## Background

Transformer makers wind their coils on plastic bobbins that first need terminal pins. Many winding shops still press the pins in by hand, and the winders wait for bobbins. We want an automatic pin inserter for coil bobbins that stands ahead of the winding machines. We will build 60 a year and sell them to those shops as a middle-priced machine.

We are a small special-machine builder. The volume doesn't pay for moulds, press dies or casting patterns, and our fitters assemble and set each machine with ordinary hand tools.

## Goals

- Finish 25 to 40 bobbins a minute, one operator minding several machines.
- Take bobbins loose from the carton and turn them the right way without help.
- Set six pins a bobbin, with a press-in force of up to 150 N for a 1.0 mm pin.
- Leave the pins straight, or fold one row outward to an L.
- Run an eight-hour shift on one loading of 1.0 mm pin material.
- Change between pin sizes of 0.6 to 1.5 mm, round or square, with hand tools. The first machine is for 1.0 mm round.

## Constraints

- The bobbin is bakelite, 14 x 16 x 8 mm, 1.2 g, with one narrow flange 10 mm wide and 1 mm thick. Its pin holes are 3.1 mm deep, three in each of two rows 12 mm apart, on a 2.54 mm grid with one place skipped in each row, and look alike after a half turn.
- Each pin is 20 mm long overall, of tinned brass.
- Floor space 1,700 x 750 mm with doors shut; height 2,300 mm at most.
- Bobbins are filled in no higher than 1,350 mm.
- Mass up to 350 kg; the shop moves it by hand on a level floor.
- Supply 230 V, 50 Hz, 900 W, and compressed air at 6 bar.
- An emergency stop must take the power from every drive and vent the air.
- Indoor workshop with plastic dust.

---

## What forty bobbins a minute asks

Forty a minute leaves 1.5 s for each bobbin: bring it, hold it, push in six pins, release it, fold a row. The largest forces come from the pins.

- **Pressing in:** 6 x 150 = 900 N.
- **Cutting:** if the pins come from wire, six square 1.5 mm wires have 13.5 mm² of section. At about 350 MPa in shear that is 4,700 N.

## Wire or loose pins, and how far to lean

| Choice | Option | Verdict |
|---|---|---|
| Pin supply | Loose pins | 240 a minute to sort and load into six places; a second feeder |
| | **Wire from six spools** | Always aligned; cut on the machine |
| Deck angle | 15° | With friction of 0.3, bobbins stick (tan 15° = 0.27) |
| | **30°** | Bobbins slide by themselves |
| | 45° | The leaning spool rack makes the machine about 150 mm longer |
| Cutting and clamping | Air cylinders | 4,700 N at 6 bar takes a 100 mm bore; the two slides lie only 25 mm apart |
| | **Cams on one shaft** | Fit, and keep the order at any speed |

At 30° a bobbin gains 9.81 x (0.5 - 0.3 x 0.87) = 2.35 m/s². The 15.5 mm into the nest take 0.11 s of the 0.29 s available.

A spool holds 4.7 kg of 1.0 mm tinned brass wire, about 700 m or 35,000 pins. That is 14 hours at full rate.

## One turn, one part

The wires run down through a straightener of fifteen roller axles. A gripper on a carriage draws them off the spools and pushes them 20 mm out through the die. A clamp then bites them, an air ram lifts the bobbin 27 mm onto their ends, and a blade shears them above it. The nest's lip draws the pins out of the blade as the ram drops.

The clamp's teeth sit one feed above the cut. Their nicks therefore reach the wire's tip two feeds later, where two of the four lie inside the bobbin and help to key the pin.

The 50 mm ram with its 16 mm through rod gives 1,762 mm² x 0.6 = 1,057 N, or 176 N a pin. A 1.0 mm wire standing 20 mm out buckles at 2.05 π² x 100,000 x 0.049 / 20² = 248 N, so it should stand this. The clamp presses each wire with about 440 N. I estimate that its teeth hold 250 N, still to be tested.

## Torque at the camshaft

| Work | Force | Steepest lift | Torque |
|---|---|---|---|
| Cutter, 2.2 mm in 35° | 4,700 N | 5.7 mm/rad | 27 N m |
| Clamp, 1.2 mm in 35° | 2,600 N | 3.1 mm/rad | 8 N m |
| Feed, 20 mm in 55° | 500 N allowed | 32.7 mm/rad | 16 N m |

These fall at different angles, and bush and bearing friction come on top. A 0.55 kW motor gives 3.75 N m. Through a 25:1 worm and a 15 to 19 tooth chain, at about 74%, that makes 88 N m. At 1,400 rpm the shaft would turn at 44 rpm, so an inverter covers 25 to 40.

The cutter cam sits 19 mm above the upper bearing of a tall housing. With the top bearing as the other support, the keyed 25 mm shaft sees 84 N m / 1,252 mm³ = 67 MPa. Without the housing's upper bearing the span to the foot would make it 311 MPa on every turn, too much for C45, which stands about 250 in fatigue. The 67 MPa stay under that even when doubled for the keyway's notch, at 134.

## Letting one bobbin through

Two 12 mm cylinders work the fingers. One holds the bobbin in the nest; the other pushes the queue 1.5 mm back, so that the rising bobbin doesn't rub on its neighbour. The ram is 12.45 mm thick under a 12.5 mm nest, and no bobbin can slide beneath it.

At 40 a minute the ram has 45° of the turn, 0.19 s, for 27 mm. That is 144 mm/s, against the 150 it is set for. The bender needs 92 mm/s of its 100.

## Sorting loose bobbins

A vibrating bowl lifts them up a spiral. A plate 12 mm above it passes flat bobbins, 8 mm high, and sweeps back those on edge. A 6 mm ledge then keeps only those that run lengthwise on the narrow flange. Two rods and a 10.6 mm groove take them on to the head.

Three packs of two leaves, 3 mm thick and waisted to 16 mm, carry the bowl. Each leaf acts as a plain one 18.4 mm wide: 12 x 206,000 x 41.4 / 70³ = 298 N/mm. I estimate a resonance of 53 to 55 Hz, just over the magnet's 50. The waist lets the leaf bend edgewise as the bowl twists, which spares the clamps from slipping.

## Pieces and how we make them

| Pieces | Material | Process |
|---|---|---|
| Cabinet walls, floor, bulkhead | Mild steel, 2.5 to 3 mm | Laser, bent, welded, painted |
| Deck, 15 mm | Mild steel | Plasma, milled on both faces, drilled in a jig |
| Die, blade, slides, toothed jaws | O1 tool steel | Milled, hardened, ground |
| Cams | 42CrMo4 | Turned or milled, track hardened |
| Camshaft | C45 | Turned, keyways milled, ground |
| Carriage | 7075 aluminium | Milled, black anodised |
| Pillars, 20 mm | Hardened shafting | Cut, tapped |
| Nest post, exit ramp | C45 | Sawn, milled |
| Bowl and its rails | Stainless 304 | Laser, rolled, welded |
| Feeder base | Cast iron | Turned from a continuous-cast slice, so no pattern |

At 60 a year all are cut from stock. Parallelism comes from the deck's milled faces and from seats cut in one set-up. A shim under the top plate takes up the error of the welded support.

Motor and reducer, chain, bearings, bushes, cam followers, cylinders, valves, magnet, controls, feet and castors are bought.

## Wires, tubes and stopping

A bulkhead separates the electrics, behind a keyed rear door, from the drive. Leads pass through its lined window. Tubes of 4 and 6 mm run to the cylinders. The door's earth lead hangs in a loop so that the door can open fully.

The stop button and the side door's switch open the circuit of the contactor's coil. Motor and bowl lose their supply, the brake shuts and the dump valve vents the cylinders.

Blow gun and track jets still take their air ahead of that valve, and their lines stay under pressure after a stop. For a valve that feeds them too I estimate 250 l/min for the three jets, 230 for the gun, 110 for the rising ram and 100 for the jet on the tooling, together 690. A G1/8 dump valve for 600 l/min would lose about 1.4 bar, or 42 N of the 176 a pin. A G1/4 valve for 1,200 l/min would lose 0.3 bar, or 9 N.

## Building and servicing

1. Weld and paint the cabinet; fit its feet, castors and electrics.
2. Build the head on the deck at the bench: nest, housing with camshaft, track, die plate and carriage with the cams in their turn, top plate with the mast, then the drive below.
3. Lower the deck in and fasten it with seven screws.
4. Add straightener, spool plate and spools, then control panel, shelf and bowl.
5. Wire, pipe, and turn the head over by the motor's handwheel.

Once the cabinet is welded, the fitters need hand tools, a sleeve to drive the bearings home, and a hoist for the head, whose deck plate alone weighs 37 kg.

The clamp's jaws lift out upward once the clamp's cap is off, and the die once the clamp's slide is out too; the gripper's jaws lie under a cap of their own. The blade is harder to reach. Its cap has only 4 mm of room above the nest post, so the head must be taken down as far as the die plate first.

## Check against the brief

| Target | Verdict |
|---|---|
| 25 to 40 a minute | 25 fits; 40 isn't shown, as the ram has 4% of speed to spare and the bender 8%, before valve delay and pressure build-up. Both are to be timed under load, and their throttles opened if they lag |
| One operator, several machines | To be tested; a bowl a third full holds roughly 1,000 bobbins, which last 25 minutes at full rate |
| Loose bobbins sorted | To be tested, bowl tuning included |
| 150 N a pin at 1.0 mm | To be tested; the ram gives 176 N, or 167 behind the G1/4 dump valve, so the losses in regulator and seals may take 17 N a pin at most, and the teeth's grip is an estimate |
| Straight or L | Station provided; the fold is to be tested |
| Eight hours of wire | Met, 14 h at 1.0 mm |
| 0.6 to 1.5 mm | Tooled for 1.0 only; other sizes need their own set. Hand tools are enough, but the head must come apart to reach the blade; to be tested |
| 20 mm pins | The feed is 20 mm; to be tested that the gripper doesn't slip against the straightener's drag |
| 1,700 x 750 x 2,300 mm | Met as drawn, about 1,495 x 660 x 2,045 |
| Filling height 1,350 mm | Met, 1,216 |
| 350 kg | Met by estimate, 262; to be weighed |
| Moved by hand | To be tested; castors are rated 200 kg, and the worst may carry 188 on an uneven floor; to be worked out again with the guard's weight |
| 900 W | To be tested |
| Emergency stop | Drives: met by the circuit. Air: missed in part; the cylinders are vented, but the lines to the blow gun and the track's jets stay under pressure. Both must branch off behind a G1/4 dump valve, and their way from there out to the head is still to be worked out |
| Plastic dust | Missed; the cabinet's fan and air slots have no filter, and the fan also draws dust in round the side door. It must be turned to blow inward through a filter mat. The mat's seat is still to be worked out, and the heat inside must then be measured |
| Middle price | Not costed; parts and shop hours must be priced before release |

The weak spots I accept or pass on:

- The head has no guard, and fingers can reach the ram: safe running is missed. A guard with a switch in the contactor's coil circuit must be added before the first run under power. Still to be worked out are its openings for track, chute and wires, which must keep fingers from ram, cams and carriage, its door for the fitter, and its room beside lamp and tubes.
- The highest spool hangs at 1,965 mm, and 5 kg must be lifted there. Each machine must be supplied with a firm step of two treads, 500 mm high, from which that spool hangs at 1,465 mm, about shoulder height.
- The ram has only 2 mm of stroke to spare, so pins under 18 mm need other parts.
- A 0.6 mm wire buckles at 32 N and needs easier holes. For tighter ones its tooling must guide the wires halfway down; that raises the buckling load to 4 x 32 = 128 N, but at about 450 N/mm² the wire may yield first, so what it stands and the force such a pin takes are still to be measured.

The model that follows has neither the head's guard, nor the new air lines with their larger dump valve, nor the turned fan with its filter, nor the step for the spools, nor the 0.6 mm tooling yet. Release waits for the guard, the air lines, the filter and the step, for the castor load with the guard, for the heat measurement, for the costing and for the open tests at 1.0 mm, but not for the 0.6 mm tooling.

design.py (build123d, millimetres) builds the pieces and their assembly, and ends with product, the parts list, where each made piece names the folder of its shop programs. Its other words: bodies: what moves as one, the first standing still; joins: how the copies of a body hold; joints: a tree, each at 0 in the pose drawn; stops: copies that meet at the end of a range; couples: gears, screws, belts and cables; followers: pushed along until they touch; springs: their two ends; cables: drawn only; order: each copy with the way it comes from, and how far; show: about six seconds of the product at work; bends: pressed aside as the other moves; in_place: wound, tied or threaded where it sits; yearly: how many are made in a year; spec: the ratings, loads, sizes and flows of such a product; drives: what moves each axis; tools: tool points with their payload; unit: two parts of one bought reducer or screw. Part 1 of 7:

FILE: design.py
"""Automatic pin inserter for coil bobbins: a cam-driven head on a 30 degree deck, six wire spools and a bowl feeder."""

import math
from functools import cache

from build123d import *


# Cabinet
INCLINE = 30
SIN, COS = math.sin(math.radians(INCLINE)), math.cos(math.radians(INCLINE))
LENGTH, WIDTH, WALL = 850, 530, 2.5
SILL, RIDGE_Z, SLOPE_L, DECK_L = 90, 887, 360, 600
RIDGE_X, KNEE_Z = SLOPE_L * SIN, RIDGE_Z - SLOPE_L * COS
TAIL_X, TAIL_Z = RIDGE_X + DECK_L * COS, RIDGE_Z - DECK_L * SIN
FLOOR_T, DECK_T, FRAME_T, FRAME_RIM, COVER_T = 3, 15, 8, 38, 1.5
PAD_L, PAD_W, PAD_T = 194, 110, 10
FOOT_IN, CASTOR_AT, CASTOR_HOLES, CASTOR_AXLE = 35, (152, 55), 46, (-24, 0, -48)
CASTOR_T, CASTOR_GAP = 3, 26  # the sheet of its plate and fork, and the room between the legs
DOOR_RIM, DOOR_X, DOOR_Z, DOOR_GAP = 50, 655, 178, 3
DOOR_PIVOT, DOOR_HINGE_Z, LATCH_AT = (648, 6), (230, 470), (104, 396)
DOOR_SWING, STAY_R, STAY_Z, STAY_T = 85, 160, 188, 4  # the side door and its stay
STAY_RIB, STAY_RIB_H, STAY_RIB_TAPER = (30, 490), 20, 40  # its foot, from the hinge along the door
DOOR_SWITCH_AT, DOOR_MAGNET_AT = (35, 505), (67, 505)
FAN_AT, FAN_HOLES = (486, 336), 105
FRONT_COVER, FRONT_MID = (442, 354), 353
NARROW_COVER, NARROW_AT, PLUG_Z = (108, 350), (756, 358), -142
REAR_DOOR_Z, REAR_DOOR_H, REAR_DOOR_D, GASKET_T, GASKET_FREE = 342, 480, 16, 8, 12  # the foam is squeezed by a third
REAR_PIVOT, REAR_HINGE_Z, REAR_LATCH_Y = (LENGTH + 4, -5), (176, 508), 452
BULKHEAD_X = 682
INLET_AT, REGULATOR_AT, FAR_WAY, FAR_WAY_D = (770, 150), (560, 400), (620, 520), 20  # on the far wall

# Head: x down the deck, y across, z up the wire; its zero is where the wires' axis meets the deck
WIRE_U, WIRE_Y = 183, 215
PIN_PITCH, PIN_ROWS, PINS_A_ROW = 2.54, 12, 10
WIRE_D, GUIDE_HOLE, DIE_MOUTH, BLADE_HOLE = 1, 1.1, 1.5, 1.4  # the tooling for 1.0 wire; other wire from 0.6 to 1.5 takes another set
RIB_L, RIB_T, JAW_GAP = 25, 3, 0.8  # each row of wires is pressed on a hardened rib by a toothed jaw, which meets them well before its stroke ends
JAW_L, JAW_T, JAW_H, TEETH, TOOTH_H, TOOTH_L = 33.6, 3.5, 5, 4, 0.6, 24.4
GRIPPER_Y, GRIPPER_FLOOR, JAW_Y, JAW_SEAT, JAW_SPRING_Y = (-30, 36), 6, -19, 2.5, -27
WEDGE_Y, WEDGE_L, WEDGE_BACK = 18, 10, 29
FEED, GRIP, JAW, CUT, INSERT, FINGER, BEND = 20, 4, 1.2, 2, 27, 10, 25  # strokes
DOWEL_TIGHT, DOWEL_SLIP, DOWEL_SLOT = 5.99, 6.02, (7.5, 6.06)  # for ISO 2338 pins of 6
PILLAR_X, PILLAR_Y, PILLAR_D, PILLAR_SEAT = 107, 85, 20, 4
SPIGOT_D, SPIGOT_L = 16, 6  # the pillars' feet locate the die plate on the deck
CAM_Y, SHAFT_D, SHAFT_Z = 195, 25, -52
SHAFT_SLIP, SHAFT_RELIEF, JOURNAL_D, JOURNAL_Z, CLIP_GROOVE = 24.98, 24.8, 20, 418, (23.9, 1.3)  # its groove is to DIN 471
DIE_Z, DIE_T, DIE_FRONT, GUIDE_D = 140, 15, -36, 36
DIE, BLADE = (42, 32), (30, 22, 4)
SLIDE_W, SLIDE_T, SLIDE_FRONT, CAP_T, CAP_W, CAP_Y, CAP_WING = 36, 10, -14, 16, 72, (-20, 106), (-50, -31, 60)
SEAT_PIN_Y, SEAT_PIN_D, WINDOW_END, CAM_RELIEF = 59, 8, 98, 0.2
CLAMP_CAM_R, CUT_CAM_R, CAM_T, SLIDE_ROLLER_D = 22, 40, 12, 30
CAM_HUB_D, CAM_L, CAM_SCREW_Z = 40, 38, 26
CLAMP_ROLLER_Y, CUT_ROLLER_Y = (CAM_Y - radius - SLIDE_ROLLER_D / 2 for radius in (CLAMP_CAM_R, CUT_CAM_R))
CLAMP_STUD, CUT_STUD, FEED_STUD, FEED_EAR = 15, 12, 10, 13  # seats of the followers KRE 30, KR 30 and KR 26
CUT_CAM_Z, CLAMP_CAM_Z, FLAG_Z, FLAG_R = 115.5, 166.5, 271, 43
CLAMP_TIMING, CUT_TIMING = (20, 55, 215, 245), (130, 165, 172, 200)  # rise from, to; fall from, to
HOUSING_H, BEARING_D, BEARING_W, BEARING_SEAT, FOOT_BEARING_Z = 110, 52, 15, 51.98, 0.2  # for bearing 6205; its seat is N7
TOP_BEARING_D, TOP_BEARING_W, TOP_SEAT = 47, 14, 47.02  # for bearing 6204, which floats in its seat
BELL_R, BELL_WALL, BELL_HUB_R, BELL_Z, BELL_LOBE, BELL_SCREW_Z = 70, 13, 35, 376, 343, 399
BELL_DWELL, BELL_RAMP, FOLLOWER_TURN = 80, 55, 45  # degrees; the follower stands downhill of the shaft
BELL_TURN = FOLLOWER_TURN + BELL_DWELL / 2 - 5
FEED_ROLLER_D, BLOCK_R, BLOCK_T = 26, (50, 90), 24
CARRIAGE_Z, CARRIAGE_T, BUSH_D, BUSH_L = 208, 20, 28, 60
CARRIAGE_TOP = CARRIAGE_Z + CARRIAGE_T
CARRIAGE_FRONT, REBATE_H, REBATE_X, REBATE_BACK, HOLDER_D, HOLDER_Z = -52, 12, (-28, 96), -10, 100, 190
ARM_Y, ARM_T, ARM_HUB, ARM_HUB_D, ARM_STEM, ARM_TIP = 110, 12, (14, 314), 44, 36, ((58, 338), (94, 358), (120, 349), (104, 330))
STOP_ROLLER_AT, STOP_ROLLER_D, STOP_ROLLER_L = (68, 333), 20, 22
VALVE_PLATE_X, VALVE_PLATE_T, VALVE_PLATE_Y, VALVE_PLATE_H, VALVE_SIZE = -100, 8, (26, 62), 35, (34, 32, 32)
TOP_Z, TOP_T = 420, 20
TOP = TOP_Z + TOP_T
SPRING_X, SPRING_Y, SPRING_L, SPRING_WIRE, HANGER_L, HANGER_EYE = 146, 105, 173, 2.8, 92, 5
ANCHOR_Z = CARRIAGE_Z + CARRIAGE_T / 2
SPRING_Z = ANCHOR_Z - 4 - SPRING_WIRE / 2  # its hook lies round the M8 anchor screw
ANVIL_AT, ANVIL_TOP, STROKE_SCREW_AT, PAD_BOLT_AT = (44, 86), 320, (36, 100), (STOP_ROLLER_AT[0], ARM_Y - STOP_ROLLER_L / 2)
GRIP_POSTS, GRIP_SPRING_Z, SPARE_POST_AT, HOLDER_HOLES = ((-48, -27), (45, -27)), 260, (75, -27), (278, 310)
SUPPORT_X, SUPPORT_Y, SUPPORT_D, SUPPORT_T, SUPPORT_BACK, SHIM_T = 135, 235, 77, 12, 5, 1
SUPPORT_H = TOP_Z - SHIM_T
SUPPORT_CAP_T, STEP_Z, STEP_T, SETTING_BLOCK, SETTING_BLOCK_AT = 20, 305, 12, (28, 50, 14), (26, 333)
TOWER_AT, LAMP_AT, GUN_AT, JET_VALVE_AT, THROTTLE_AT, THROTTLE_PORT = (-100, 325), (287, -150), (-112, 335), (272, 70), (116, -22), (123, -14)
TRACK_START, TRACK_END, TRACK_Z, TRACK_FLOOR, TRACK_W, RAIL_T, RAIL_H = -447, -99, 56, 88, 33, 8, 28
GROOVE_W, GROOVE_H, GROOVE_MOUTH, SIGHT_AT = 10.6, 4, (15, 15), (9, 3)  # the groove takes the bobbin's narrow flange only
SIDE_PLATE_SIZE, SIDE_PLATE_AT = (152, 64), (-260, 99)
TRACK_COVER_X, TRACK_COVER_W, TRACK_COVER_T, TRACK_COVER_GAP = (-515, -10), 14, 3, 1
RAIL_Z, TRACK_JETS, SENSOR_T = 82, (-363, -137), 14
BOBBIN_L, BOBBIN_W, BOBBIN_H, BOBBIN_BASE = 14, 16, 8, 4.4  # the part that it is tooled for, with six pins
FLANGE_W, FLANGE_T, CORE_L, CORE_W = 10, 1, 8, 6
NEST_TOP, POST_FLOOR, RAMP_FLOOR = TRACK_FLOOR - 0.3, TRACK_FLOOR - 0.6, TRACK_FLOOR - 0.9  # each floor lies a little under the one before
POST_L, POST_W, POST_H, POST_NOTCH, POST_HOLES = 46, 52, 120, (8, 20, 7), [(5.5, 52.5), (5.5, 71.5)]
CHANNEL, NEST_L, NEST_Z, NEST_SLOT, NEST_LIP, NEST_LEDGE, PART_SENSOR_AT = 16.5, 12.5, 76, 1.5, 2.5, 118.7, (2, 94.6)
RAM_BORE, RAM_FOOT, RAM_Z, RAM_SPARE, STOP_NUT = 12.5, (20, 28), -6, 1, (32, 22)  # the nest seats while its piston is still 1 off the end
BRACKET_Y, FINGER_HEEL, FINGER_HEAD = 112, 62.5, 6
STOP_X, STOP_Z, STOP_AXIS = (7.1, 12.1), (92.4, 122.9), (0, 107)
HOLD_X, HOLD_Z, HOLD_AXIS, HOLD_TIP = (-11.5, -7.8), (89.3, 91.8), (-30, 94.6), (-9.2, 4.5)
HOLD_SAW_D, HOLD_SAW_AT = 50, (-30.9, 17.2)  # its slot is sawn
RAMP_END, RAMP_Y, RAMP_Z, RAMP_WALL, RAMP_NOTCH = 68, (-12, 67), (62.5, 122.5), 6, 22
FORMER_X, FORMER_Y, FORMER_Z, FORMER_WALL = (23, 37), (7.2, 20), (95.8, 97.3), 8.6
BENDER_AXIS, BENDER_X, BENDER_Y, BENDER_EDGE, BENDER_SOLE, BENDER_TOP, GATE_X = (44, 99), (24, 52), (-1, 35), 4.1, 98.5, 123, (37.2, 40.2)
SENSOR_BOX_AT = (-62, 70)  # under the deck
CHUTE_X, CHUTE_L, CHUTE_W, CHUTE_H, CHUTE_RISE, STAND_X = 28, 615, 110, 46, 10.5, 330
POST_AT, STRAIGHTENER_Z, STRAIGHTENER_H, STRAIGHTENER_W, FRAME_W, CHEEK_T = (50, 72), 540, 157, 90, 62, 8
ROLL_X, ROLL_Z, ROLL_PITCH, ROLL_ROWS, UPPER_ROLLS, AXLE_D, CONTACT_AT = 13, 29, 16, 4, (103, 119, 145), 7.95, (0, 56)
MAST_AT, MAST_D, MAST_TOP, SADDLE_Z = (-76, 132), 38, 1230, (935, 1135)
RACK_W, RACK_H, RACK_T, RACK_Z, SPINDLE_PITCH = 300, 430, 8, 1035, (244, 186)
SADDLE_FACE, SADDLE_L = 24, 54
RACK_Y = MAST_AT[1] - SADDLE_FACE - RACK_T
SPINDLE_D, SPINDLE_L, SPOOL_GAP, SPOOL_D, SPOOL_W, COLLAR_T, DRAG_L = 16, 296, 120, 160, 114, 12, 30

# Drive under the deck
CHAIN_PITCH, CHAIN_LINKS, WHEEL_TEETH, PINION_TEETH, CHAIN_Z, WORM_RATIO = 12.7, 50, 19, 15, -28, 25
REDUCER_X, REDUCER_Z, REDUCER_W, WORM_OFFSET, MOTOR_FLANGE, MOTOR_L = 209.4, -80, 85, 50, 80, 280
DRIVE_PLATE_T = 10

# Sloping front: x to the operator's right, y up the slope from the ridge, z outward
PANEL_T, PLATE_AT, PLATE_SIZE = 2, (-154, -181), (176, 278)
TOGGLES = [(-204, -92), (-178, -92), (-152, -92), (-94, -144)]
LIT_BUTTONS, PILOT_AT, FUSE_AT = [(-180, -144), (-153, -144)], (-207, -144), (-124, -144)
TOTALISER_AT, COUNTER_AT, TIMER_AT, START_AT, STOP_AT = (-110, -90), (-190, -204), (-190, -272), (-114, -204), (-114, -272)
CONTROLLER_AT, CONTROLLER_SIZE = (-352, -230), (66, 144, 62)
SLIDE_AT, BASE_T, SLIDER_T, SLIDER_Y, SLIDER_L, JACK_Y, JACK_OUT = -470, 12, 12, -179, 142, -288, 24

# Shelf and bowl feeder
SHELF_Z, SHELF_T, SHELF_Y, GUSSET_T = 840, 15, 412, 10
BOWL_AT, FEEDER_FOOT_R, FEEDER_FOOT_TURN, FOOT_EAR = (-188, 422), 108, 56, 40
BASE_Z, FEEDER_BASE_T, FEEDER_BASE_D, COVER_R, COVER_H, STAY_TURN, STAY_HOLES = 894, 36, 324, 146, 142, 204, (20, 69, 118)
BASE_TOP = BASE_Z + FEEDER_BASE_T
LEAF_R, LEAF_LEAN, LEAF_L, LEAF_W, LEAF_T, LEAF_GRIP, LEAF_RISE, LEAF_TURN = 100, 20, 118, 36, 3, 24, 132, 116
LEAF_FREE, LEAF_WAIST = LEAF_L - 2 * LEAF_GRIP, 16  # between the clamps
LEAVES, SPACER_T, LEAF_CLAMP_T, LEAF_BOLT_PITCH = 2, 0.5, 5, 16  # two to a pack tune the bowl to just over 50 Hz
PACK_T, LEAF_HOLE = LEAVES * (LEAF_T + SPACER_T) - SPACER_T, (LEAF_L - LEAF_GRIP) / 2
TABLE_Z, TABLE_T = BASE_TOP + LEAF_RISE, 20
BOWL_Z, BOWL_FLOOR, BOWL_R, BOWL_TOP, PAN_R, BOWL_T = TABLE_Z + TABLE_T, 1103, 160, 1216, 227, 2
SPIRAL_W, SPIRAL_PITCH, SPIRAL_TURNS, BOWL_EXIT, BOWL_RETURN = 30, 30, 2.75, (212, 234), (280, 311)
SPIRAL_START = BOWL_EXIT[1] - 360 * SPIRAL_TURNS
COVER_PLATE_Z, COVER_PLATE_START, COVER_PLATE_TIP, PAN_TOP, PAN_GAP, FENCE_H = 1195, 150, (90, 192), 1172, (189, 301.5), 8
UPPER_RAIL_Z, LOWER_RAIL_Z, LOWER_RAIL_W, ROD_D = 1178, 1150, 31, 4
RAIL_GUSSETS, RAIL_LUGS = (231, 266, 307), ((217, 0), (261, 0), (303, 14))  # degrees round the bowl; a lug's depth under the rail
SELECTOR, LEDGE_W, ROD_SHIFT, WIPER_TURN, WIPER_GAP, RETURN_H = (150, 178), 6, 11.5, 126, 9, 22

# Bulkhead: x across the cabinet, y up
DIN_RAILS, RAIL_L = [(330, 480), (330, 165)], 300
INVERTER_AT, SUPPLY_AT, BOARD_AT, BOARD_SIZE, MANIFOLD_AT, WINDOW_AT = (445, 300), (310, 300), (140, 300), (100, 70), (270, 128), (110, 480)
WINDOW_SIZE, DUMP_AT, EARTH_AT = (100, 50), (385, 420), ((495, 122), (45, 390))

# Metric threads and heads
PITCH = {3: 0.5, 4: 0.7, 5: 0.8, 6: 1, 8: 1.25, 10: 1.5, 12: 1.75, 14: 2, 16: 2}
CLEAR = {3: 3.4, 4: 4.5, 5: 5.5, 6: 6.6, 8: 9, 10: 11, 12: 13.5, 16: 17.5}
CAP_HEAD = {3: 5.5, 4: 7, 5: 8.5, 6: 10, 8: 13, 10: 16, 12: 18, 16: 24}
BUTTON_HEAD = {3: 5.7, 4: 7.6, 5: 9.5, 6: 10.5}
CLINCH = {3: (4.2, 6.3, 1.5), 4: (5.4, 7.9, 2), 5: (6.4, 8.7, 2)}  # self-clinching nuts: shank, body, height
NUT = {4: (7, 3.2), 5: (8, 4.7), 6: (10, 5.2), 8: (13, 6.8), 10: (16, 8.4), 12: (18, 10.8), 14: (21, 12.8), 16: (24, 14.8)}
LEAD = 0.5  # lead-in chamfer

X, Y, Z = Vector(1, 0, 0), Vector(0, 1, 0), Vector(0, 0, 1)
CUTS = Mode.SUBTRACT


# ---------------------------------------------------------------- frames and patterns

def frame(origin, z_dir, x_dir=None):
    return Location(Plane(origin=Vector(origin), x_dir=x_dir, z_dir=Vector(z_dir)))


def grid(x_pitch, y_pitch, centre=(0, 0)):
    """The corners of a rectangle; a pitch of 0 gives a pair."""
    return [(centre[0] + i * x_pitch / 2, centre[1] + j * y_pitch / 2) for i in ((-1, 1) if x_pitch else (0,)) for j in ((-1, 1) if y_pitch else (0,))]


def polar(radius, angle):
    return (radius * math.cos(math.radians(angle)), radius * math.sin(math.radians(angle)))


def circle(radius, count, start=0, centre=(0, 0)):
    return [(centre[0] + x, centre[1] + y) for x, y in (polar(radius, start + 360 * k / count) for k in range(count))]


def on_z(points, z):
    return [(a, b, z) for a, b in points]


def on_y(points, y):
    return [(a, y, b) for a, b in points]


def on_x(points, x):
    return [(x, a, b) for a, b in points]


def at(base, points, way=None):
    """Places at the points of a frame, each with its z along way."""
    return [base * (frame(p, way) if way else Pos(*p)) for p in points]


WORLD = Location()
RIDGE = Location((RIDGE_X, 0, RIDGE_Z), (0, INCLINE, 0))
HEAD = RIDGE * Pos(WIRE_U, WIRE_Y, DECK_T)
SLOPE = RIDGE * frame((0, 0, 0), -X, -Y)
PANEL = SLOPE * Pos(0, 0, 2 * PANEL_T)
SHAFT = HEAD * Pos(0, CAM_Y, 0)
FOLLOWER = SHAFT * Rot(0, 0, FOLLOWER_TURN)
REDUCER = HEAD * Pos(REDUCER_X, CAM_Y, REDUCER_Z)
MOTOR = REDUCER * frame((WORM_OFFSET, -MOTOR_FLANGE, -REDUCER_W / 2), Y, X)
FRONT = frame((0, WIDTH / 2, FRONT_MID), -X, -Y)
SIDE = frame((0, 0, 0), -Y, X)
REAR = frame((LENGTH, WIDTH / 2, REAR_DOOR_Z), X, Y)
BULKHEAD = frame((BULKHEAD_X + WALL, 0, 0), X, Y)
FAN = frame((FAN_AT[0], WALL, FAN_AT[1]), Y, X)
FEEDER = Pos(*BOWL_AT, 0)
RACK = HEAD * frame((MAST_AT[0], RACK_Y, RACK_Z), -Y, X)
GUN = HEAD * frame((GUN_AT[0], SUPPORT_Y + SUPPORT_D + 20, GUN_AT[1]), -Y, X)
JET = HEAD * frame((-226, TRACK_W / 2 + RAIL_T, RAIL_Z), Y, -X)
JET_VALVE = HEAD * frame((-SUPPORT_X, *JET_VALVE_AT), -X, Y)
TOWER = HEAD * Pos(*TOWER_AT, TOP)
CONTROLLER = SLOPE * Pos(*CONTROLLER_AT, PANEL_T)
FAR = frame((0, WIDTH, 0), Y, -X)
STRAIGHTENER = HEAD * Pos(0, 0, STRAIGHTENER_Z + CHEEK_T)
CHUTE = HEAD * Location((CHUTE_X, 0, 0), (0, -CHUTE_RISE, 0))
CORNERS = [frame((0, 0, SILL - PAD_T), Z, X), frame((LENGTH, WIDTH, SILL - PAD_T), Z, -X), frame((0, WIDTH, SILL), -Z, X), frame((LENGTH, 0, SILL), -Z, -X)]
FEET = grid(LENGTH - 2 * FOOT_IN, WIDTH - 2 * FOOT_IN, (LENGTH / 2, WIDTH / 2))
CASTORS = grid(LENGTH - 2 * CASTOR_AT[0], WIDTH - 2 * CASTOR_AT[1], (LENGTH / 2, WIDTH / 2))
LATCHES = [SIDE * Pos(*LATCH_AT, 0), REAR * Location((REAR_LATCH_Y - WIDTH / 2, 0, GASKET_T + REAR_DOOR_D), (0, 0, 180))]
SPINDLES = at(RACK, [(i * SPINDLE_PITCH[0] / 2, j * SPINDLE_PITCH[1], 0) for i in (-1, 1) for j in (1, 0, -1)])
COLLARS = [s * Location((0, 0, z), (0, 0, 90 + 130 * k)) for z in (0, SPOOL_GAP - COLLAR_T, SPOOL_GAP + SPOOL_W + 3 + DRAG_L) for k, s in enumerate(SPINDLES)]
LEAF_PACKS = [FEEDER * Rot(0, 0, LEAF_TURN + 120 * k) * frame((LEAF_R, 0, BASE_TOP + LEAF_RISE / 2), X, Y) for k in range(3)]
LEAF_ENDS = [pack * Rot(0, 0, turn) for turn in (0, 180) for pack in LEAF_PACKS]
LEAF_FACE = Rot(0, 0, LEAF_LEAN) * frame((0, 0, 0), X, Y)
FEEDER_FEET = [FEEDER * Rot(0, 0, FEEDER_FOOT_TURN + 120 * k) * Pos(FEEDER_FOOT_R, 0, SHELF_Z) for k in range(3)]
STAYS = [FEEDER * Rot(0, 0, STAY_TURN + 120 * k) * Pos(COVER_R - 7, 0, BASE_TOP) for k in range(3)]

ROWS = (-PIN_ROWS / 2, PIN_ROWS / 2)
PINS = [((k - (PINS_A_ROW - 1) / 2) * PIN_PITCH, row) for row in ROWS for k in range(PINS_A_ROW)]
PILLARS = grid(2 * PILLAR_X, 0, (0, PILLAR_Y))
POSTS = grid(2 * POST_AT[0], 0, (0, POST_AT[1]))
SPRINGS = grid(2 * SPRING_X, 0, (0, SPRING_Y))
DECK_SCREWS = [(u - WIRE_U, y - WIRE_Y) for u, y in ((20, 22), (300, 22), (580, 22), (20, 290), (20, WIDTH - 22), (380, WIDTH - 22), (580, WIDTH - 22))]
DECK_WAYS, WAY_D, THROTTLE_WAY = [(-62, 135), (-120, 175)], 24, (152, 80)
WAY_LEADS = [[(4, -5, 3), (-4, 4, 4), (-4, -4, 2.5), (6, 1, 2.5), (2, 7, 2.5)], [(-4, 0, 10), (6, 5, 3)]]  # place and diameter of what passes each way
FAR_LEADS = [(0, -4, 4), (-3.5, 3, 4), (3.5, 3, 5)]
HOUSING_SCREWS, HOUSING_DOWELS = circle(44, 4, 45), circle(44, 2)
SUPPORT_SCREWS = grid(180, 0, (0, SUPPORT_Y + 22))
TOP_SCREWS = grid(200, 36, (0, SUPPORT_Y + 36))
DRIVE_POSTS = grid(168, 110, (REDUCER_X + 12, CAM_Y + 2))
REDUCER_SCREWS = circle(42.5, 4, 45)
POST_SCREWS, POST_DOWELS = [(10, 19), (-10, -19)], [(-10, 19), (10, -19)]
RAM_SCREWS, BRACKET_SCREWS, RAMP_SCREWS, SENSOR_BOX_SCREWS = grid(46.5, 46.5), grid(48, 0, (-16, BRACKET_Y + 5)), grid(14, 0, (8, 70)), grid(0, 60, SENSOR_BOX_AT)
FOOT_SCREWS, BED_SCREWS, ENTRY_SCREWS = [(-128, 0), (-72, 0)], [(-132, 0), (-108, 0)], [(-88, 0), (-68, 0)]
RISER_SCREWS = grid(40, 28, (-100, 32))
RAIL_SCREWS, SIDE_PLATE_SCREWS = [(-429, RAIL_Z), (-150, RAIL_Z)], [(-291, RAIL_Z), (-226, RAIL_Z)]
CLAMP_CAP_SCREWS, CUT_CAP_SCREWS = ([p for y in rows for p in grid(54, 0, (0, y))] for rows in ((-12, 26, 96), (-1, 46, 78)))
CAP_DOWELS, GRIPPER_DOWELS = grid(54, 0, (0, 13)), grid(48, 0, (0, -6))
GRIPPER_SCREWS, GRIP_CYLINDER_SCREWS, HOLDER_SCREWS, GUIDE_SCREWS = grid(48, 34, (0, -6)), grid(18, 40, (-71.5, 0)), grid(82, 0), grid(0, 49)
BLOCK_SCREWS = grid(0, 22, (0, -sum(BLOCK_R) / 2))
BLOCK_HOLES = [tuple(Vector(p).rotate(Axis.Z, FOLLOWER_TURN) + Y * CAM_Y)[:2] for p in BLOCK_SCREWS]
ARM_SCREWS, VALVE_PLATE_SCREWS = grid(22, 0, (ARM_HUB[0], ARM_Y + ARM_T / 2)), grid(0, 24, (VALVE_PLATE_X + VALVE_PLATE_T / 2, sum(VALVE_PLATE_Y) / 2))
VALVE_SCREWS = grid(18, 0, (VALVE_PLATE_Y[0] + VALVE_SIZE[1] / 2, 21))
FINGER_SCREWS = [p for x, z in (HOLD_AXIS, STOP_AXIS) for p in grid(16, 0, (x, z - 8))]
AIR_PORTS = [(x, RAMP_Y[1] + y, z - side / 2) for (x, z), side, length in ((HOLD_AXIS, 27.5, 45), (BENDER_AXIS, 47, 69), (STOP_AXIS, 27.5, 45)) for y in (7, length - 7)]
BENDER_SCREWS = grid(32.5, 32.5, BENDER_AXIS)
STAND_SCREWS, LAMP_SCREWS = grid(0, 150, (STAND_X - 22, 0)), grid(0, 44, LAMP_AT)
# Two banks of wires run down the straightener, one on each side of the middle rollers; the downhill bank stands a pitch higher.
BANK = [ROLL_Z + ROLL_PITCH * k for k in range(ROLL_ROWS + 1)]
MIDDLE_ROLLS = [(0, z) for z in (*[low + ROLL_PITCH / 2 for low in BANK[:-1]], *UPPER_ROLLS[::2])]
FIXED_ROLLS = MIDDLE_ROLLS + [(-ROLL_X, z) for z in (*BANK[:-1:2], UPPER_ROLLS[1])] + [(ROLL_X, z) for z in BANK[2::2]]
SET_ROLLS = [p for z in BANK[1::2] for p in grid(2 * ROLL_X, 0, (0, z))]
ROLLS = FIXED_ROLLS + SET_ROLLS
WIRE_LANES = [STRAIGHTENER_W * (k - 2.5) / 6 for k in range(6)]
WIRE_SLOTS = [p for y in WIRE_LANES for p in grid(2 * ROLL_X, 0, (0, y))]
FRAME_SCREWS = grid(44, STRAIGHTENER_W + CHEEK_T)
SADDLE_SCREWS = [p for z in SADDLE_Z for p in grid(56, 0, (0, z - RACK_Z))]
FRONT_SCREWS, NARROW_SCREWS = grid(398, 312), grid(66, 308)
SLOPE_SCREWS, PLATE_SCREWS = grid(338, 312, (-209, -180)), grid(150, 258, PLATE_AT)
CONTROLLER_SCREWS = grid(0, 100, (CONTROLLER_AT[0] + 12, CONTROLLER_AT[1]))
BASE_SCREWS, SLIDER_SCREWS, JACK_SCREWS = grid(100, 295, (SLIDE_AT + 4, -180)), grid(96, 50, (SLIDE_AT, SLIDER_Y)), grid(90, 0, (SLIDE_AT, JACK_Y))
HINGE_SCREWS = [(REAR_PIVOT[0] - 14, z + d) for z in REAR_HINGE_Z for d in (-22, 0, 22)]
LEAF_BLOCK_SCREWS, TABLE_BLOCK_SCREWS = ([tuple(Vector(LEAF_R + r, way).rotate(Axis.Z, LEAF_TURN + 120 * k))[:2] for k in range(3) for r in (-10, 10)] for way in (-18, 18))
MAGNET_SCREWS, ARMATURE_SCREWS, MAGNET_WAY, MAGNET_WAY_D, FEEDER_EARTH_AT = grid(70, 0), grid(70, 0), (0, 70), 12.5, (48, 76)
BOWL_BOLTS = [(0, 0), *circle(80, 3, 90)]
DIN_SCREWS = [p for rail in DIN_RAILS for p in grid(RAIL_L - 16, 0, rail)]
BOARD_HOLES, DUMP_SCREWS, INLET_SCREWS, REGULATOR_SCREWS = grid(90, 60), grid(36, 0, DUMP_AT), grid(40, 0, INLET_AT), grid(60, 0, REGULATOR_AT)
INVERTER_SCREWS, SUPPLY_SCREWS, BOARD_SCREWS, MANIFOLD_SCREWS = grid(0, 164, INVERTER_AT), grid(105, 77, SUPPLY_AT), [(BOARD_AT[0] + x, BOARD_AT[1] + y) for x, y in BOARD_HOLES], grid(124, 0, MANIFOLD_AT)


# ---------------------------------------------------------------- features, used inside BuildPart

def block(x0, x1, y0, y1, z0, z1, mode=Mode.ADD):
    with Locations((x0, y0, z0)):
        Box(x1 - x0, y1 - y0, z1 - z0, align=Align.MIN, mode=mode)


def boss(d, length, points=((0, 0, 0),), way=Z, mode=Mode.ADD):
    with Locations(*at(WORLD, points, way)):
        Cylinder(d / 2, length, align=(Align.CENTER, Align.CENTER, Align.MIN), mode=mode)


def prism(points, low, high, plane=Plane.XY, corner=0, mode=Mode.ADD):
    """An outline on a plane, extruded from low to high along its normal; a point's third number is the radius of that corner."""
    with BuildSketch(plane.offset(low)) as outline:
        Polygon(*[p[:2] for p in points], align=None)
        if corner:
            fillet(outline.vertices(), corner)
        for x, y, radius in (p for p in points if len(p) == 3):
            fillet(outline.vertices().sort_by_distance((x, y))[0], radius)
    extrude(outline.sketch, high - low, dir=plane.z_dir, mode=mode)


def mirrored(half):
    """The right half of an outline, and its mirror image."""
    return [*half, *[(-x, *rest) for x, *rest in half[::-1]]]


def panel(size, low, high, centre=(0, 0), corner=2, plane=Plane.XY, mode=Mode.ADD):
    with BuildSketch(plane.offset(low)) as outline:
        with Locations(centre):
            RectangleRounded(*size, corner)
    extrude(outline.sketch, high - low, mode=mode)


def slots(length, width, points, low, high, turn=0, plane=Plane.XY, mode=CUTS):
    with BuildSketch(plane.offset(low)) as outline:
        with Locations(*points):
            SlotOverall(length, width, rotation=turn)
    extrude(outline.sketch, high - low, mode=mode)


def hexagon(across, low, high, mode=Mode.ADD):
    prism(circle(across / math.sqrt(3), 6), low, high, mode=mode)


def turned(*profile, arc=360, start=0, mode=Mode.ADD):
    """A half section of (radius, z) points, revolved about z."""
    with BuildSketch(Plane.XZ.rotated((0, 0, start))) as section:
        Polygon(*profile, align=None)
    revolve(section.sketch, Axis.Z, arc, mode=mode)


def sleeve(outside, bore, length, z=0, edge=LEAD):
    r, b, top = outside / 2, bore / 2, z + length
    inner = [(b + edge, top), (b, top - edge), (b, z + edge), (b + edge, z)] if bore else [(0, top), (0, z)]
    turned((r - edge, z), (r, z + edge), (r, top - edge), (r - edge, top), *inner)


def holes(steps, points, way, lead=0, point=False):
    """Stepped holes from the points along way; steps: (diameter, depth) from the mouth inward."""
    profile, depth = [(0, 0)], 0
    for d, deep in steps:
        profile += [(d / 2 + lead, 0), (d / 2, lead), (d / 2, deep)] if lead and not depth else [(d / 2, depth), (d / 2, deep)]
        depth = deep
    profile.append((0, depth + point * steps[-1][0] / 2 / math.tan(math.radians(59))))
    tool = Solid.revolve(Face(Wire.make_polygon([(r, 0, z) for r, z in profile])), 360, Axis.Z)
    with Locations(*at(WORLD, points, way)):
        add(tool, mode=CUTS)


def drill(d, points, depth, way=-Z, lead=0):
    holes([(d, depth)], points, way, lead)


def tap(m, points, depth, way=-Z):
    """A blind tapped hole: the tap drill goes three pitches further."""
    holes([(m, depth), (m - PITCH[m], depth + 3 * PITCH[m])], points, way, point=True)


def counterbore(m, points, depth, way=-Z):
    holes([(CAP_HEAD[m] + 1, m + 0.5), (CLEAR[m], depth)], points, way)


def countersink(m, points, depth, way=-Z):
    drill(CLEAR[m], points, depth, way, round(1.12 * m - CLEAR[m] / 2 + 0.05, 1))  # for ISO 10642


def clinch(m, points, depth, way=-Z):
    drill(CLINCH[m][0], points, depth, way)  # for a self-clinching nut


def keyway(low, high, turn=90):
    with Locations(Rot(0, 0, turn)):
        block(0, SHAFT_D / 2 + 3.3, -4, 4, low, high, CUTS)  # for key 8 x 7, DIN 6885


def fold(path, t, plane, low, high):
    """Sheet of thickness t to the right of the path, bent with an inner radius of t, extruded along the plane's normal."""
    path = [Vector(p) for p in path]
    ways = [(b - a).normalized() for a, b in zip(path, path[1:])]
    rights = [w.cross(Z) for w in ways]
    mitres = [rights[0], *[(a + b) / (1 + a.dot(b)) for a, b in zip(rights, rights[1:])], rights[-1]]
    inner = [p + m * t for p, m in zip(path, mitres)]
    with BuildSketch(plane.offset(low)) as section:
        Polygon(*[(p.X, p.Y) for p in path + inner[::-1]], align=None)
        for k in range(1, len(path) - 1):
            left_turn = ways[k - 1].cross(ways[k]).Z > 0
            for corner, radius in ((path[k], t if left_turn else 2 * t), (inner[k], 2 * t if left_turn else t)):
                fillet(section.vertices().sort_by_distance(corner)[0], radius)
    extrude(section.sketch, high - low, dir=plane.z_dir)


def shell(radius, t, low, high, seam=90):
    """A rolled strip with a butt seam."""
    turned((radius, low), (radius + t, low), (radius + t, high), (radius, high), arc=359.8, start=seam + 0.1)


def notch(start, end, low, high):
    turned((100, low), (300, low), (300, high), (100, high), arc=end - start, start=start, mode=CUTS)


def in_world(place, x, y, z):
    return (place * Pos(x, y, z)).position


# ---------------------------------------------------------------- cabinet

def side_outline():
    return [(0, SILL), (LENGTH, SILL), (LENGTH, TAIL_Z), (TAIL_X, TAIL_Z), (RIDGE_X, RIDGE_Z), (0, KNEE_Z)]


def door_outline(gap):
    """The side door's opening, less a gap all round: it follows both slopes."""
    rim, right, low = DOOR_RIM + gap, DOOR_X - gap, DOOR_Z + gap
    peak = in_world(RIDGE, rim, 0, -rim)
    return [(rim, low), (right, low), (right, peak.Z - (right - peak.X) * SIN / COS), (peak.X, peak.Z), (rim, peak.Z - (peak.X - rim) * COS / SIN)]


def make_near_wall():
    with BuildPart() as wall:
        prism(side_outline(), -WALL, 0)
        fillet(wall.edges().filter_by(Axis.Z).sort_by_distance((LENGTH, TAIL_Z, 0))[0], 2 * WALL)
        prism(door_outline(0), -WALL, 0, corner=2, mode=CUTS)
        drill(16, [(DOOR_PIVOT[0], door_outline(0)[2][1] + 3, 0)], WALL)  # the door's corner swings here
        panel((50, 280), -WALL, 0, NARROW_AT, 4, mode=CUTS)
        drill(26, [(NARROW_AT[0], NARROW_AT[1] + PLUG_Z, 0)], WALL)
        clinch(5, on_z([(NARROW_AT[0] + x, NARROW_AT[1] + y) for x, y in NARROW_SCREWS], 0), WALL)
        clinch(4, on_z(HINGE_SCREWS, 0), WALL)
    return wall.part


def make_far_wall():
    with BuildPart() as wall:
        prism(side_outline(), -WALL, 0)
        fillet(wall.edges().filter_by(Axis.Z).sort_by_distance((LENGTH, TAIL_Z, 0))[0], 2 * WALL)
        slots(120, 6, [(x, 200 + 16 * k) for x in (200, 340) for k in range(6)], -WALL, 0)  # air inlet
        slots(100, 6, [(766, 230 + 16 * k) for k in range(6)], -WALL, 0)  # the fan draws this air past the inverter
        panel((28, 20), -WALL, 0, INLET_AT, 1, mode=CUTS)  # IEC 60320 C14 inlet
        clinch(3, on_z(INLET_SCREWS, 0), WALL)
        clinch(5, on_z(REGULATOR_SCREWS, 0), WALL)
        drill(14, [(*REGULATOR_AT, 0)], WALL)  # air in
        drill(FAR_WAY_D, [(*FAR_WAY, 0)], WALL)  # leads to the head
    return wall.part


def make_front_skin():
    with BuildPart() as skin:
        fold([(0, SILL), (0, KNEE_Z), (RIDGE_X, RIDGE_Z)], WALL, Plane.XZ, WALL - WIDTH, -WALL)
        front, slope = Plane(FRONT), Plane(SLOPE)
        panel((360, 275), -WALL, 0, corner=5, plane=front, mode=CUTS)
        clinch(5, [in_world(FRONT, x, y, 0) for x, y in FRONT_SCREWS], WALL, -front.z_dir)
        panel((300, 270), -WALL, 0, (-210, -180), 5, slope, CUTS)
        clinch(5, [in_world(SLOPE, x, y, 0) for x, y in SLOPE_SCREWS], WALL, -slope.z_dir)
        drill(CLEAR[8], [in_world(SLOPE, x, y, 0) for x, y in BASE_SCREWS], WALL, -slope.z_dir)
    return skin.part


def make_rear_skin():
    with BuildPart() as skin:
        fold([(TAIL_X, TAIL_Z), (LENGTH, TAIL_Z), (LENGTH, SILL)], WALL, Plane.XZ, WALL - WIDTH, -WALL)
        panel((450, 420), -WALL, 0, corner=5, plane=Plane(REAR), mode=CUTS)
    return skin.part


def make_floor():
    with BuildPart() as floor:
        block(WALL, LENGTH - WALL, WALL, WIDTH - WALL, 0, FLOOR_T)
        drill(20, on_z(FEET, FLOOR_T), FLOOR_T)
    return floor.part


def make_corner_pad():
    with BuildPart() as pad:
        block(0, PAD_L, 0, PAD_W, 0, PAD_T)
        drill(16, [(FOOT_IN, FOOT_IN, PAD_T)], PAD_T)
        drill(6, on_z(grid(CASTOR_HOLES, CASTOR_HOLES, CASTOR_AT), PAD_T), PAD_T)
    return pad.part


def make_deck_frame():
    """It lies under the deck, and is welded in from below."""
    with BuildPart() as part:
        block(WALL, DECK_L, WALL, WIDTH - WALL, -FRAME_T, 0)
        panel((DECK_L - 2 * FRAME_RIM, WIDTH - 2 * FRAME_RIM), -FRAME_T, 0, (DECK_L / 2, WIDTH / 2), 10, mode=CUTS)
        drill(8, [(x + WIRE_U, y + WIRE_Y, 0) for x, y in DECK_SCREWS], FRAME_T)
    return part.part


def make_bulkhead():
    """It parts the electrics from the drive."""
    with BuildPart() as part:
        block(WALL, WIDTH - WALL, SILL + FLOOR_T, TAIL_Z - 12, -WALL, 0)
        panel(WINDOW_SIZE, -WALL, 0, WINDOW_AT, 12, mode=CUTS)
        clinch(4, on_z(DIN_SCREWS + INVERTER_SCREWS + MANIFOLD_SCREWS + DUMP_SCREWS, 0), WALL)
        clinch(3, on_z(BOARD_SCREWS, 0), WALL)
        drill(CLEAR[3], on_z(SUPPLY_SCREWS, 0), WALL)
    return part.part


def make_door_stop():
    with BuildPart() as stop:
        fold([(-18, 0), (18, 0), (18, -30)], WALL, Plane.XZ, -30, 30)
    return stop.part


def make_side_door():
    with BuildPart() as door:
        prism(door_outline(DOOR_GAP), -WALL, 0, corner=2)
        drill(112, [(*FAN_AT, 0)], WALL)
        drill(CLEAR[4], on_z(grid(FAN_HOLES, FAN_HOLES, FAN_AT), 0), WALL)
        panel((24, 80), -WALL, 0, LATCH_AT, 1, mode=CUTS)
    return door.part


STAY_END = 180 - math.degrees(math.asin((WALL + 4 - DOOR_PIVOT[1]) / STAY_R)) - DOOR_SWING  # its M8 screw meets the sill from behind


def make_door_stay():
    """A quadrant about the hinge. Its foot is a rib, stitch-welded along the door, which spreads the push at the stop."""
    (near, far), skin = STAY_RIB, WALL - DOOR_PIVOT[1]
    toe, top = skin + STAY_T, skin + STAY_RIB_H
    with BuildPart() as stay:
        turned((STAY_R - 12, 0), (STAY_R + 12, 0), (STAY_R + 12, STAY_T), (STAY_R - 12, STAY_T), arc=190 - STAY_END, start=STAY_END - 4.5)
        block(-2 * STAY_R, 0, -50, skin, 0, STAY_T, CUTS)
        prism([(-far, skin), (-near, skin), (-near, toe), (-near - STAY_RIB_TAPER, top), (STAY_RIB_TAPER - far, top), (-far, toe)], 0, STAY_T)
        drill(CLEAR[8], [(*polar(STAY_R, STAY_END), STAY_T)], STAY_T)
    return stay.part


def make_rear_door():
    w, h, d, t = WIDTH / 2, REAR_DOOR_H / 2, REAR_DOOR_D, COVER_T
    with BuildPart() as door:
        fold([(-w, 0), (-w, d), (w, d), (w, 0)], t, Plane.XZ, 2 * t + 1 - h, h - 2 * t - 1)
        fold([(-h, 0), (-h, d), (h, d), (h, 0)], t, Plane.YZ, 2 * t + 1 - w, w - 2 * t - 1)
        panel((24, 80), d - t, d, (REAR_LATCH_Y - w, 0), 1, mode=CUTS)
    return door.part


def make_door_gasket():
    with BuildPart() as gasket:
        panel((WIDTH, REAR_DOOR_H), 0, GASKET_FREE)
        panel((WIDTH - 30, REAR_DOOR_H - 30), 0, GASKET_FREE, mode=CUTS)
    return gasket.part


def make_front_cover():
    with BuildPart() as cover:
        panel(FRONT_COVER, 0, COVER_T, corner=4)
        drill(CLEAR[5], on_z(FRONT_SCREWS, COVER_T), COVER_T)
    return cover.part


def make_narrow_cover():
    with BuildPart() as cover:
        panel(NARROW_COVER, 0, COVER_T, corner=4)
        drill(CLEAR[5], on_z(NARROW_SCREWS, COVER_T), COVER_T)
        drill(16, [(0, PLUG_Z, COVER_T)], COVER_T)
    return cover.part


def make_slope_cover():
    with BuildPart() as cover:
        panel((370, 350), 0, PANEL_T, (-207, -180), 4)
        panel((148, 236), 0, PANEL_T, (PLATE_AT[0] + 2, PLATE_AT[1] - 3), 4, mode=CUTS)
        drill(CLEAR[5], on_z(SLOPE_SCREWS, PANEL_T), PANEL_T)
        clinch(4, on_z(PLATE_SCREWS, PANEL_T), PANEL_T)
        drill(CLEAR[4], on_z(CONTROLLER_SCREWS, PANEL_T), PANEL_T)
        drill(12, [(CONTROLLER_AT[0] + 12, CONTROLLER_AT[1], PANEL_T)], PANEL_T)  # the bowl controller's supply
    return cover.part


def make_control_plate():
    with BuildPart() as plate:
        panel(PLATE_SIZE, -PANEL_T, 0, PLATE_AT, 4)
        drill(CLEAR[4], on_z(PLATE_SCREWS, 0), PANEL_T)
        drill(12.2, on_z([*TOGGLES, FUSE_AT], 0), PANEL_T)
        drill(16.2, on_z([*LIT_BUTTONS, PILOT_AT], 0), PANEL_T)
        drill(22.3, on_z([START_AT, STOP_AT], 0), PANEL_T)
        for centre, size in ((COUNTER_AT, (45, 45)), (TIMER_AT, (45, 45)), (TOTALISER_AT, (45, 22.2))):  # IEC 61554 cut-outs
            panel(size, -PANEL_T, 0, centre, 0.5, mode=CUTS)
    return plate.part

# ---------------------------------------------------------------- deck and drive

def make_deck():
    with BuildPart() as deck:
        block(-WIRE_U, DECK_L - WIRE_U, -WIRE_Y, WIDTH - WIRE_Y, -DECK_T, 0)
        countersink(8, on_z(DECK_SCREWS + DRIVE_POSTS, 0), DECK_T)
        countersink(6, on_z(POST_SCREWS, -DECK_T), DECK_T, Z)
        drill(SPIGOT_D, on_z(PILLARS, 0), DECK_T, lead=LEAD)
        drill(DOWEL_TIGHT, on_z(POST_DOWELS + [(x, y + CAM_Y) for x, y in HOUSING_DOWELS], 0), DECK_T)
        drill(CLEAR[8], on_z(FOOT_SCREWS, 0), DECK_T)
        drill(CLEAR[6], on_z(BRACKET_SCREWS, 0), DECK_T)
        drill(CLEAR[5], on_z(LAMP_SCREWS, 0), DECK_T)
        drill(CLEAR[10], on_z(SUPPORT_SCREWS, 0), DECK_T)
        drill(8, [(x, y + CAM_Y, 0) for x, y in HOUSING_SCREWS], DECK_T)
        drill(6, on_z(RAM_SCREWS, 0), DECK_T)
        drill(5, on_z(STAND_SCREWS, 0), DECK_T)
        drill(4, on_z(SENSOR_BOX_SCREWS, 0), DECK_T)
        drill(RAM_FOOT[0] + 4, [(0, 0, 0)], DECK_T)
        drill(36, [(0, CAM_Y, 0)], DECK_T)
        drill(WAY_D, on_z(DECK_WAYS, 0), DECK_T, lead=1)  # tubes and leads
        drill(11, [(*LAMP_AT, 0)], DECK_T)
        drill(CLEAR[6], on_z([*[port[:2] for port in AIR_PORTS], THROTTLE_WAY], 0), DECK_T)
    return deck.part


def make_drive_post():
    length = -DECK_T - REDUCER_Z - DRIVE_PLATE_T
    with BuildPart() as post:
        sleeve(16, 0, length)
        tap(8, [(0, 0, length)], 18)
        tap(8, [(0, 0, 0)], 18, Z)
    return post.part


def make_drive_plate():
    with BuildPart() as plate:
        panel((208, 138), 0, DRIVE_PLATE_T, (12, 2), 6)
        drill(70.6, [(0, 0, DRIVE_PLATE_T)], DRIVE_PLATE_T)
        drill(CLEAR[8], on_z(REDUCER_SCREWS, DRIVE_PLATE_T), DRIVE_PLATE_T)
        slots(17, CLEAR[8], [(x - REDUCER_X, y - CAM_Y) for x, y in DRIVE_POSTS], 0, DRIVE_PLATE_T)  # they tension the chain
    return plate.part


def make_bearing_housing():
    seat, h = HOUSING_H - BEARING_W, HOUSING_H
    with BuildPart() as housing:
        turned((BEARING_SEAT / 2 + LEAD, 0), (53.5, 0), (54, LEAD), (54, 11.5), (53.5, 12), (34, 12), (34, h - 1), (33, h), (BEARING_SEAT / 2 + LEAD, h), (BEARING_SEAT / 2, h - LEAD), (BEARING_SEAT / 2, seat), (23, seat),
               (23, BEARING_W + FOOT_BEARING_Z), (BEARING_SEAT / 2, BEARING_W + FOOT_BEARING_Z), (BEARING_SEAT / 2, LEAD))
        drill(CLEAR[8], on_z(HOUSING_SCREWS, 12), 12)
        drill(DOWEL_SLIP, on_z(HOUSING_DOWELS[:1], 12), 12)
        slots(*DOWEL_SLOT, HOUSING_DOWELS[1:], 0, 12)  # the second dowel only keeps it from turning
    return housing.part


KEYS = [(CHAIN_Z - 10.4, 25), (CUT_CAM_Z + CAM_L / 2, 36), (CLAMP_CAM_Z + CAM_L / 2, 36), (BELL_Z + 22, 32)]  # middle and length
SHAFT_STEPS = [(SHAFT_SLIP, FOOT_BEARING_Z - CLIP_GROOVE[1]), (CLIP_GROOVE[0], FOOT_BEARING_Z), (SHAFT_D, BEARING_W + 1), (SHAFT_RELIEF, HOUSING_H - BEARING_W - 1), (SHAFT_D, HOUSING_H),
               (SHAFT_SLIP, JOURNAL_Z), (JOURNAL_D, TOP - 1)]  # each diameter and where it ends: only the bearings' seats are tight


def stepped_shaft(steps):
    profile, z = [(0, SHAFT_Z), (steps[0][0] / 2 - 1, SHAFT_Z)], SHAFT_Z + 1
    for d, end in steps:
        profile += [(d / 2, z), (d / 2, end)]
        z = end
    turned(*profile[:-1], (d / 2, z - 1), (d / 2 - 1, z), (0, z))


def make_camshaft():
    with BuildPart() as shaft:
        stepped_shaft(SHAFT_STEPS)
        for z, length in KEYS:
            slots(length, 8, [(0, z)], -SHAFT_D, 4 - SHAFT_D / 2, 90, Plane.XZ)  # DIN 6885
    return shaft.part


def make_cam_sleeve(length):
    with BuildPart() as part:
        sleeve(33, SHAFT_D + 0.2, length)
    return part.part


def make_lower_sleeve():
    return make_cam_sleeve(CUT_CAM_Z - HOUSING_H)
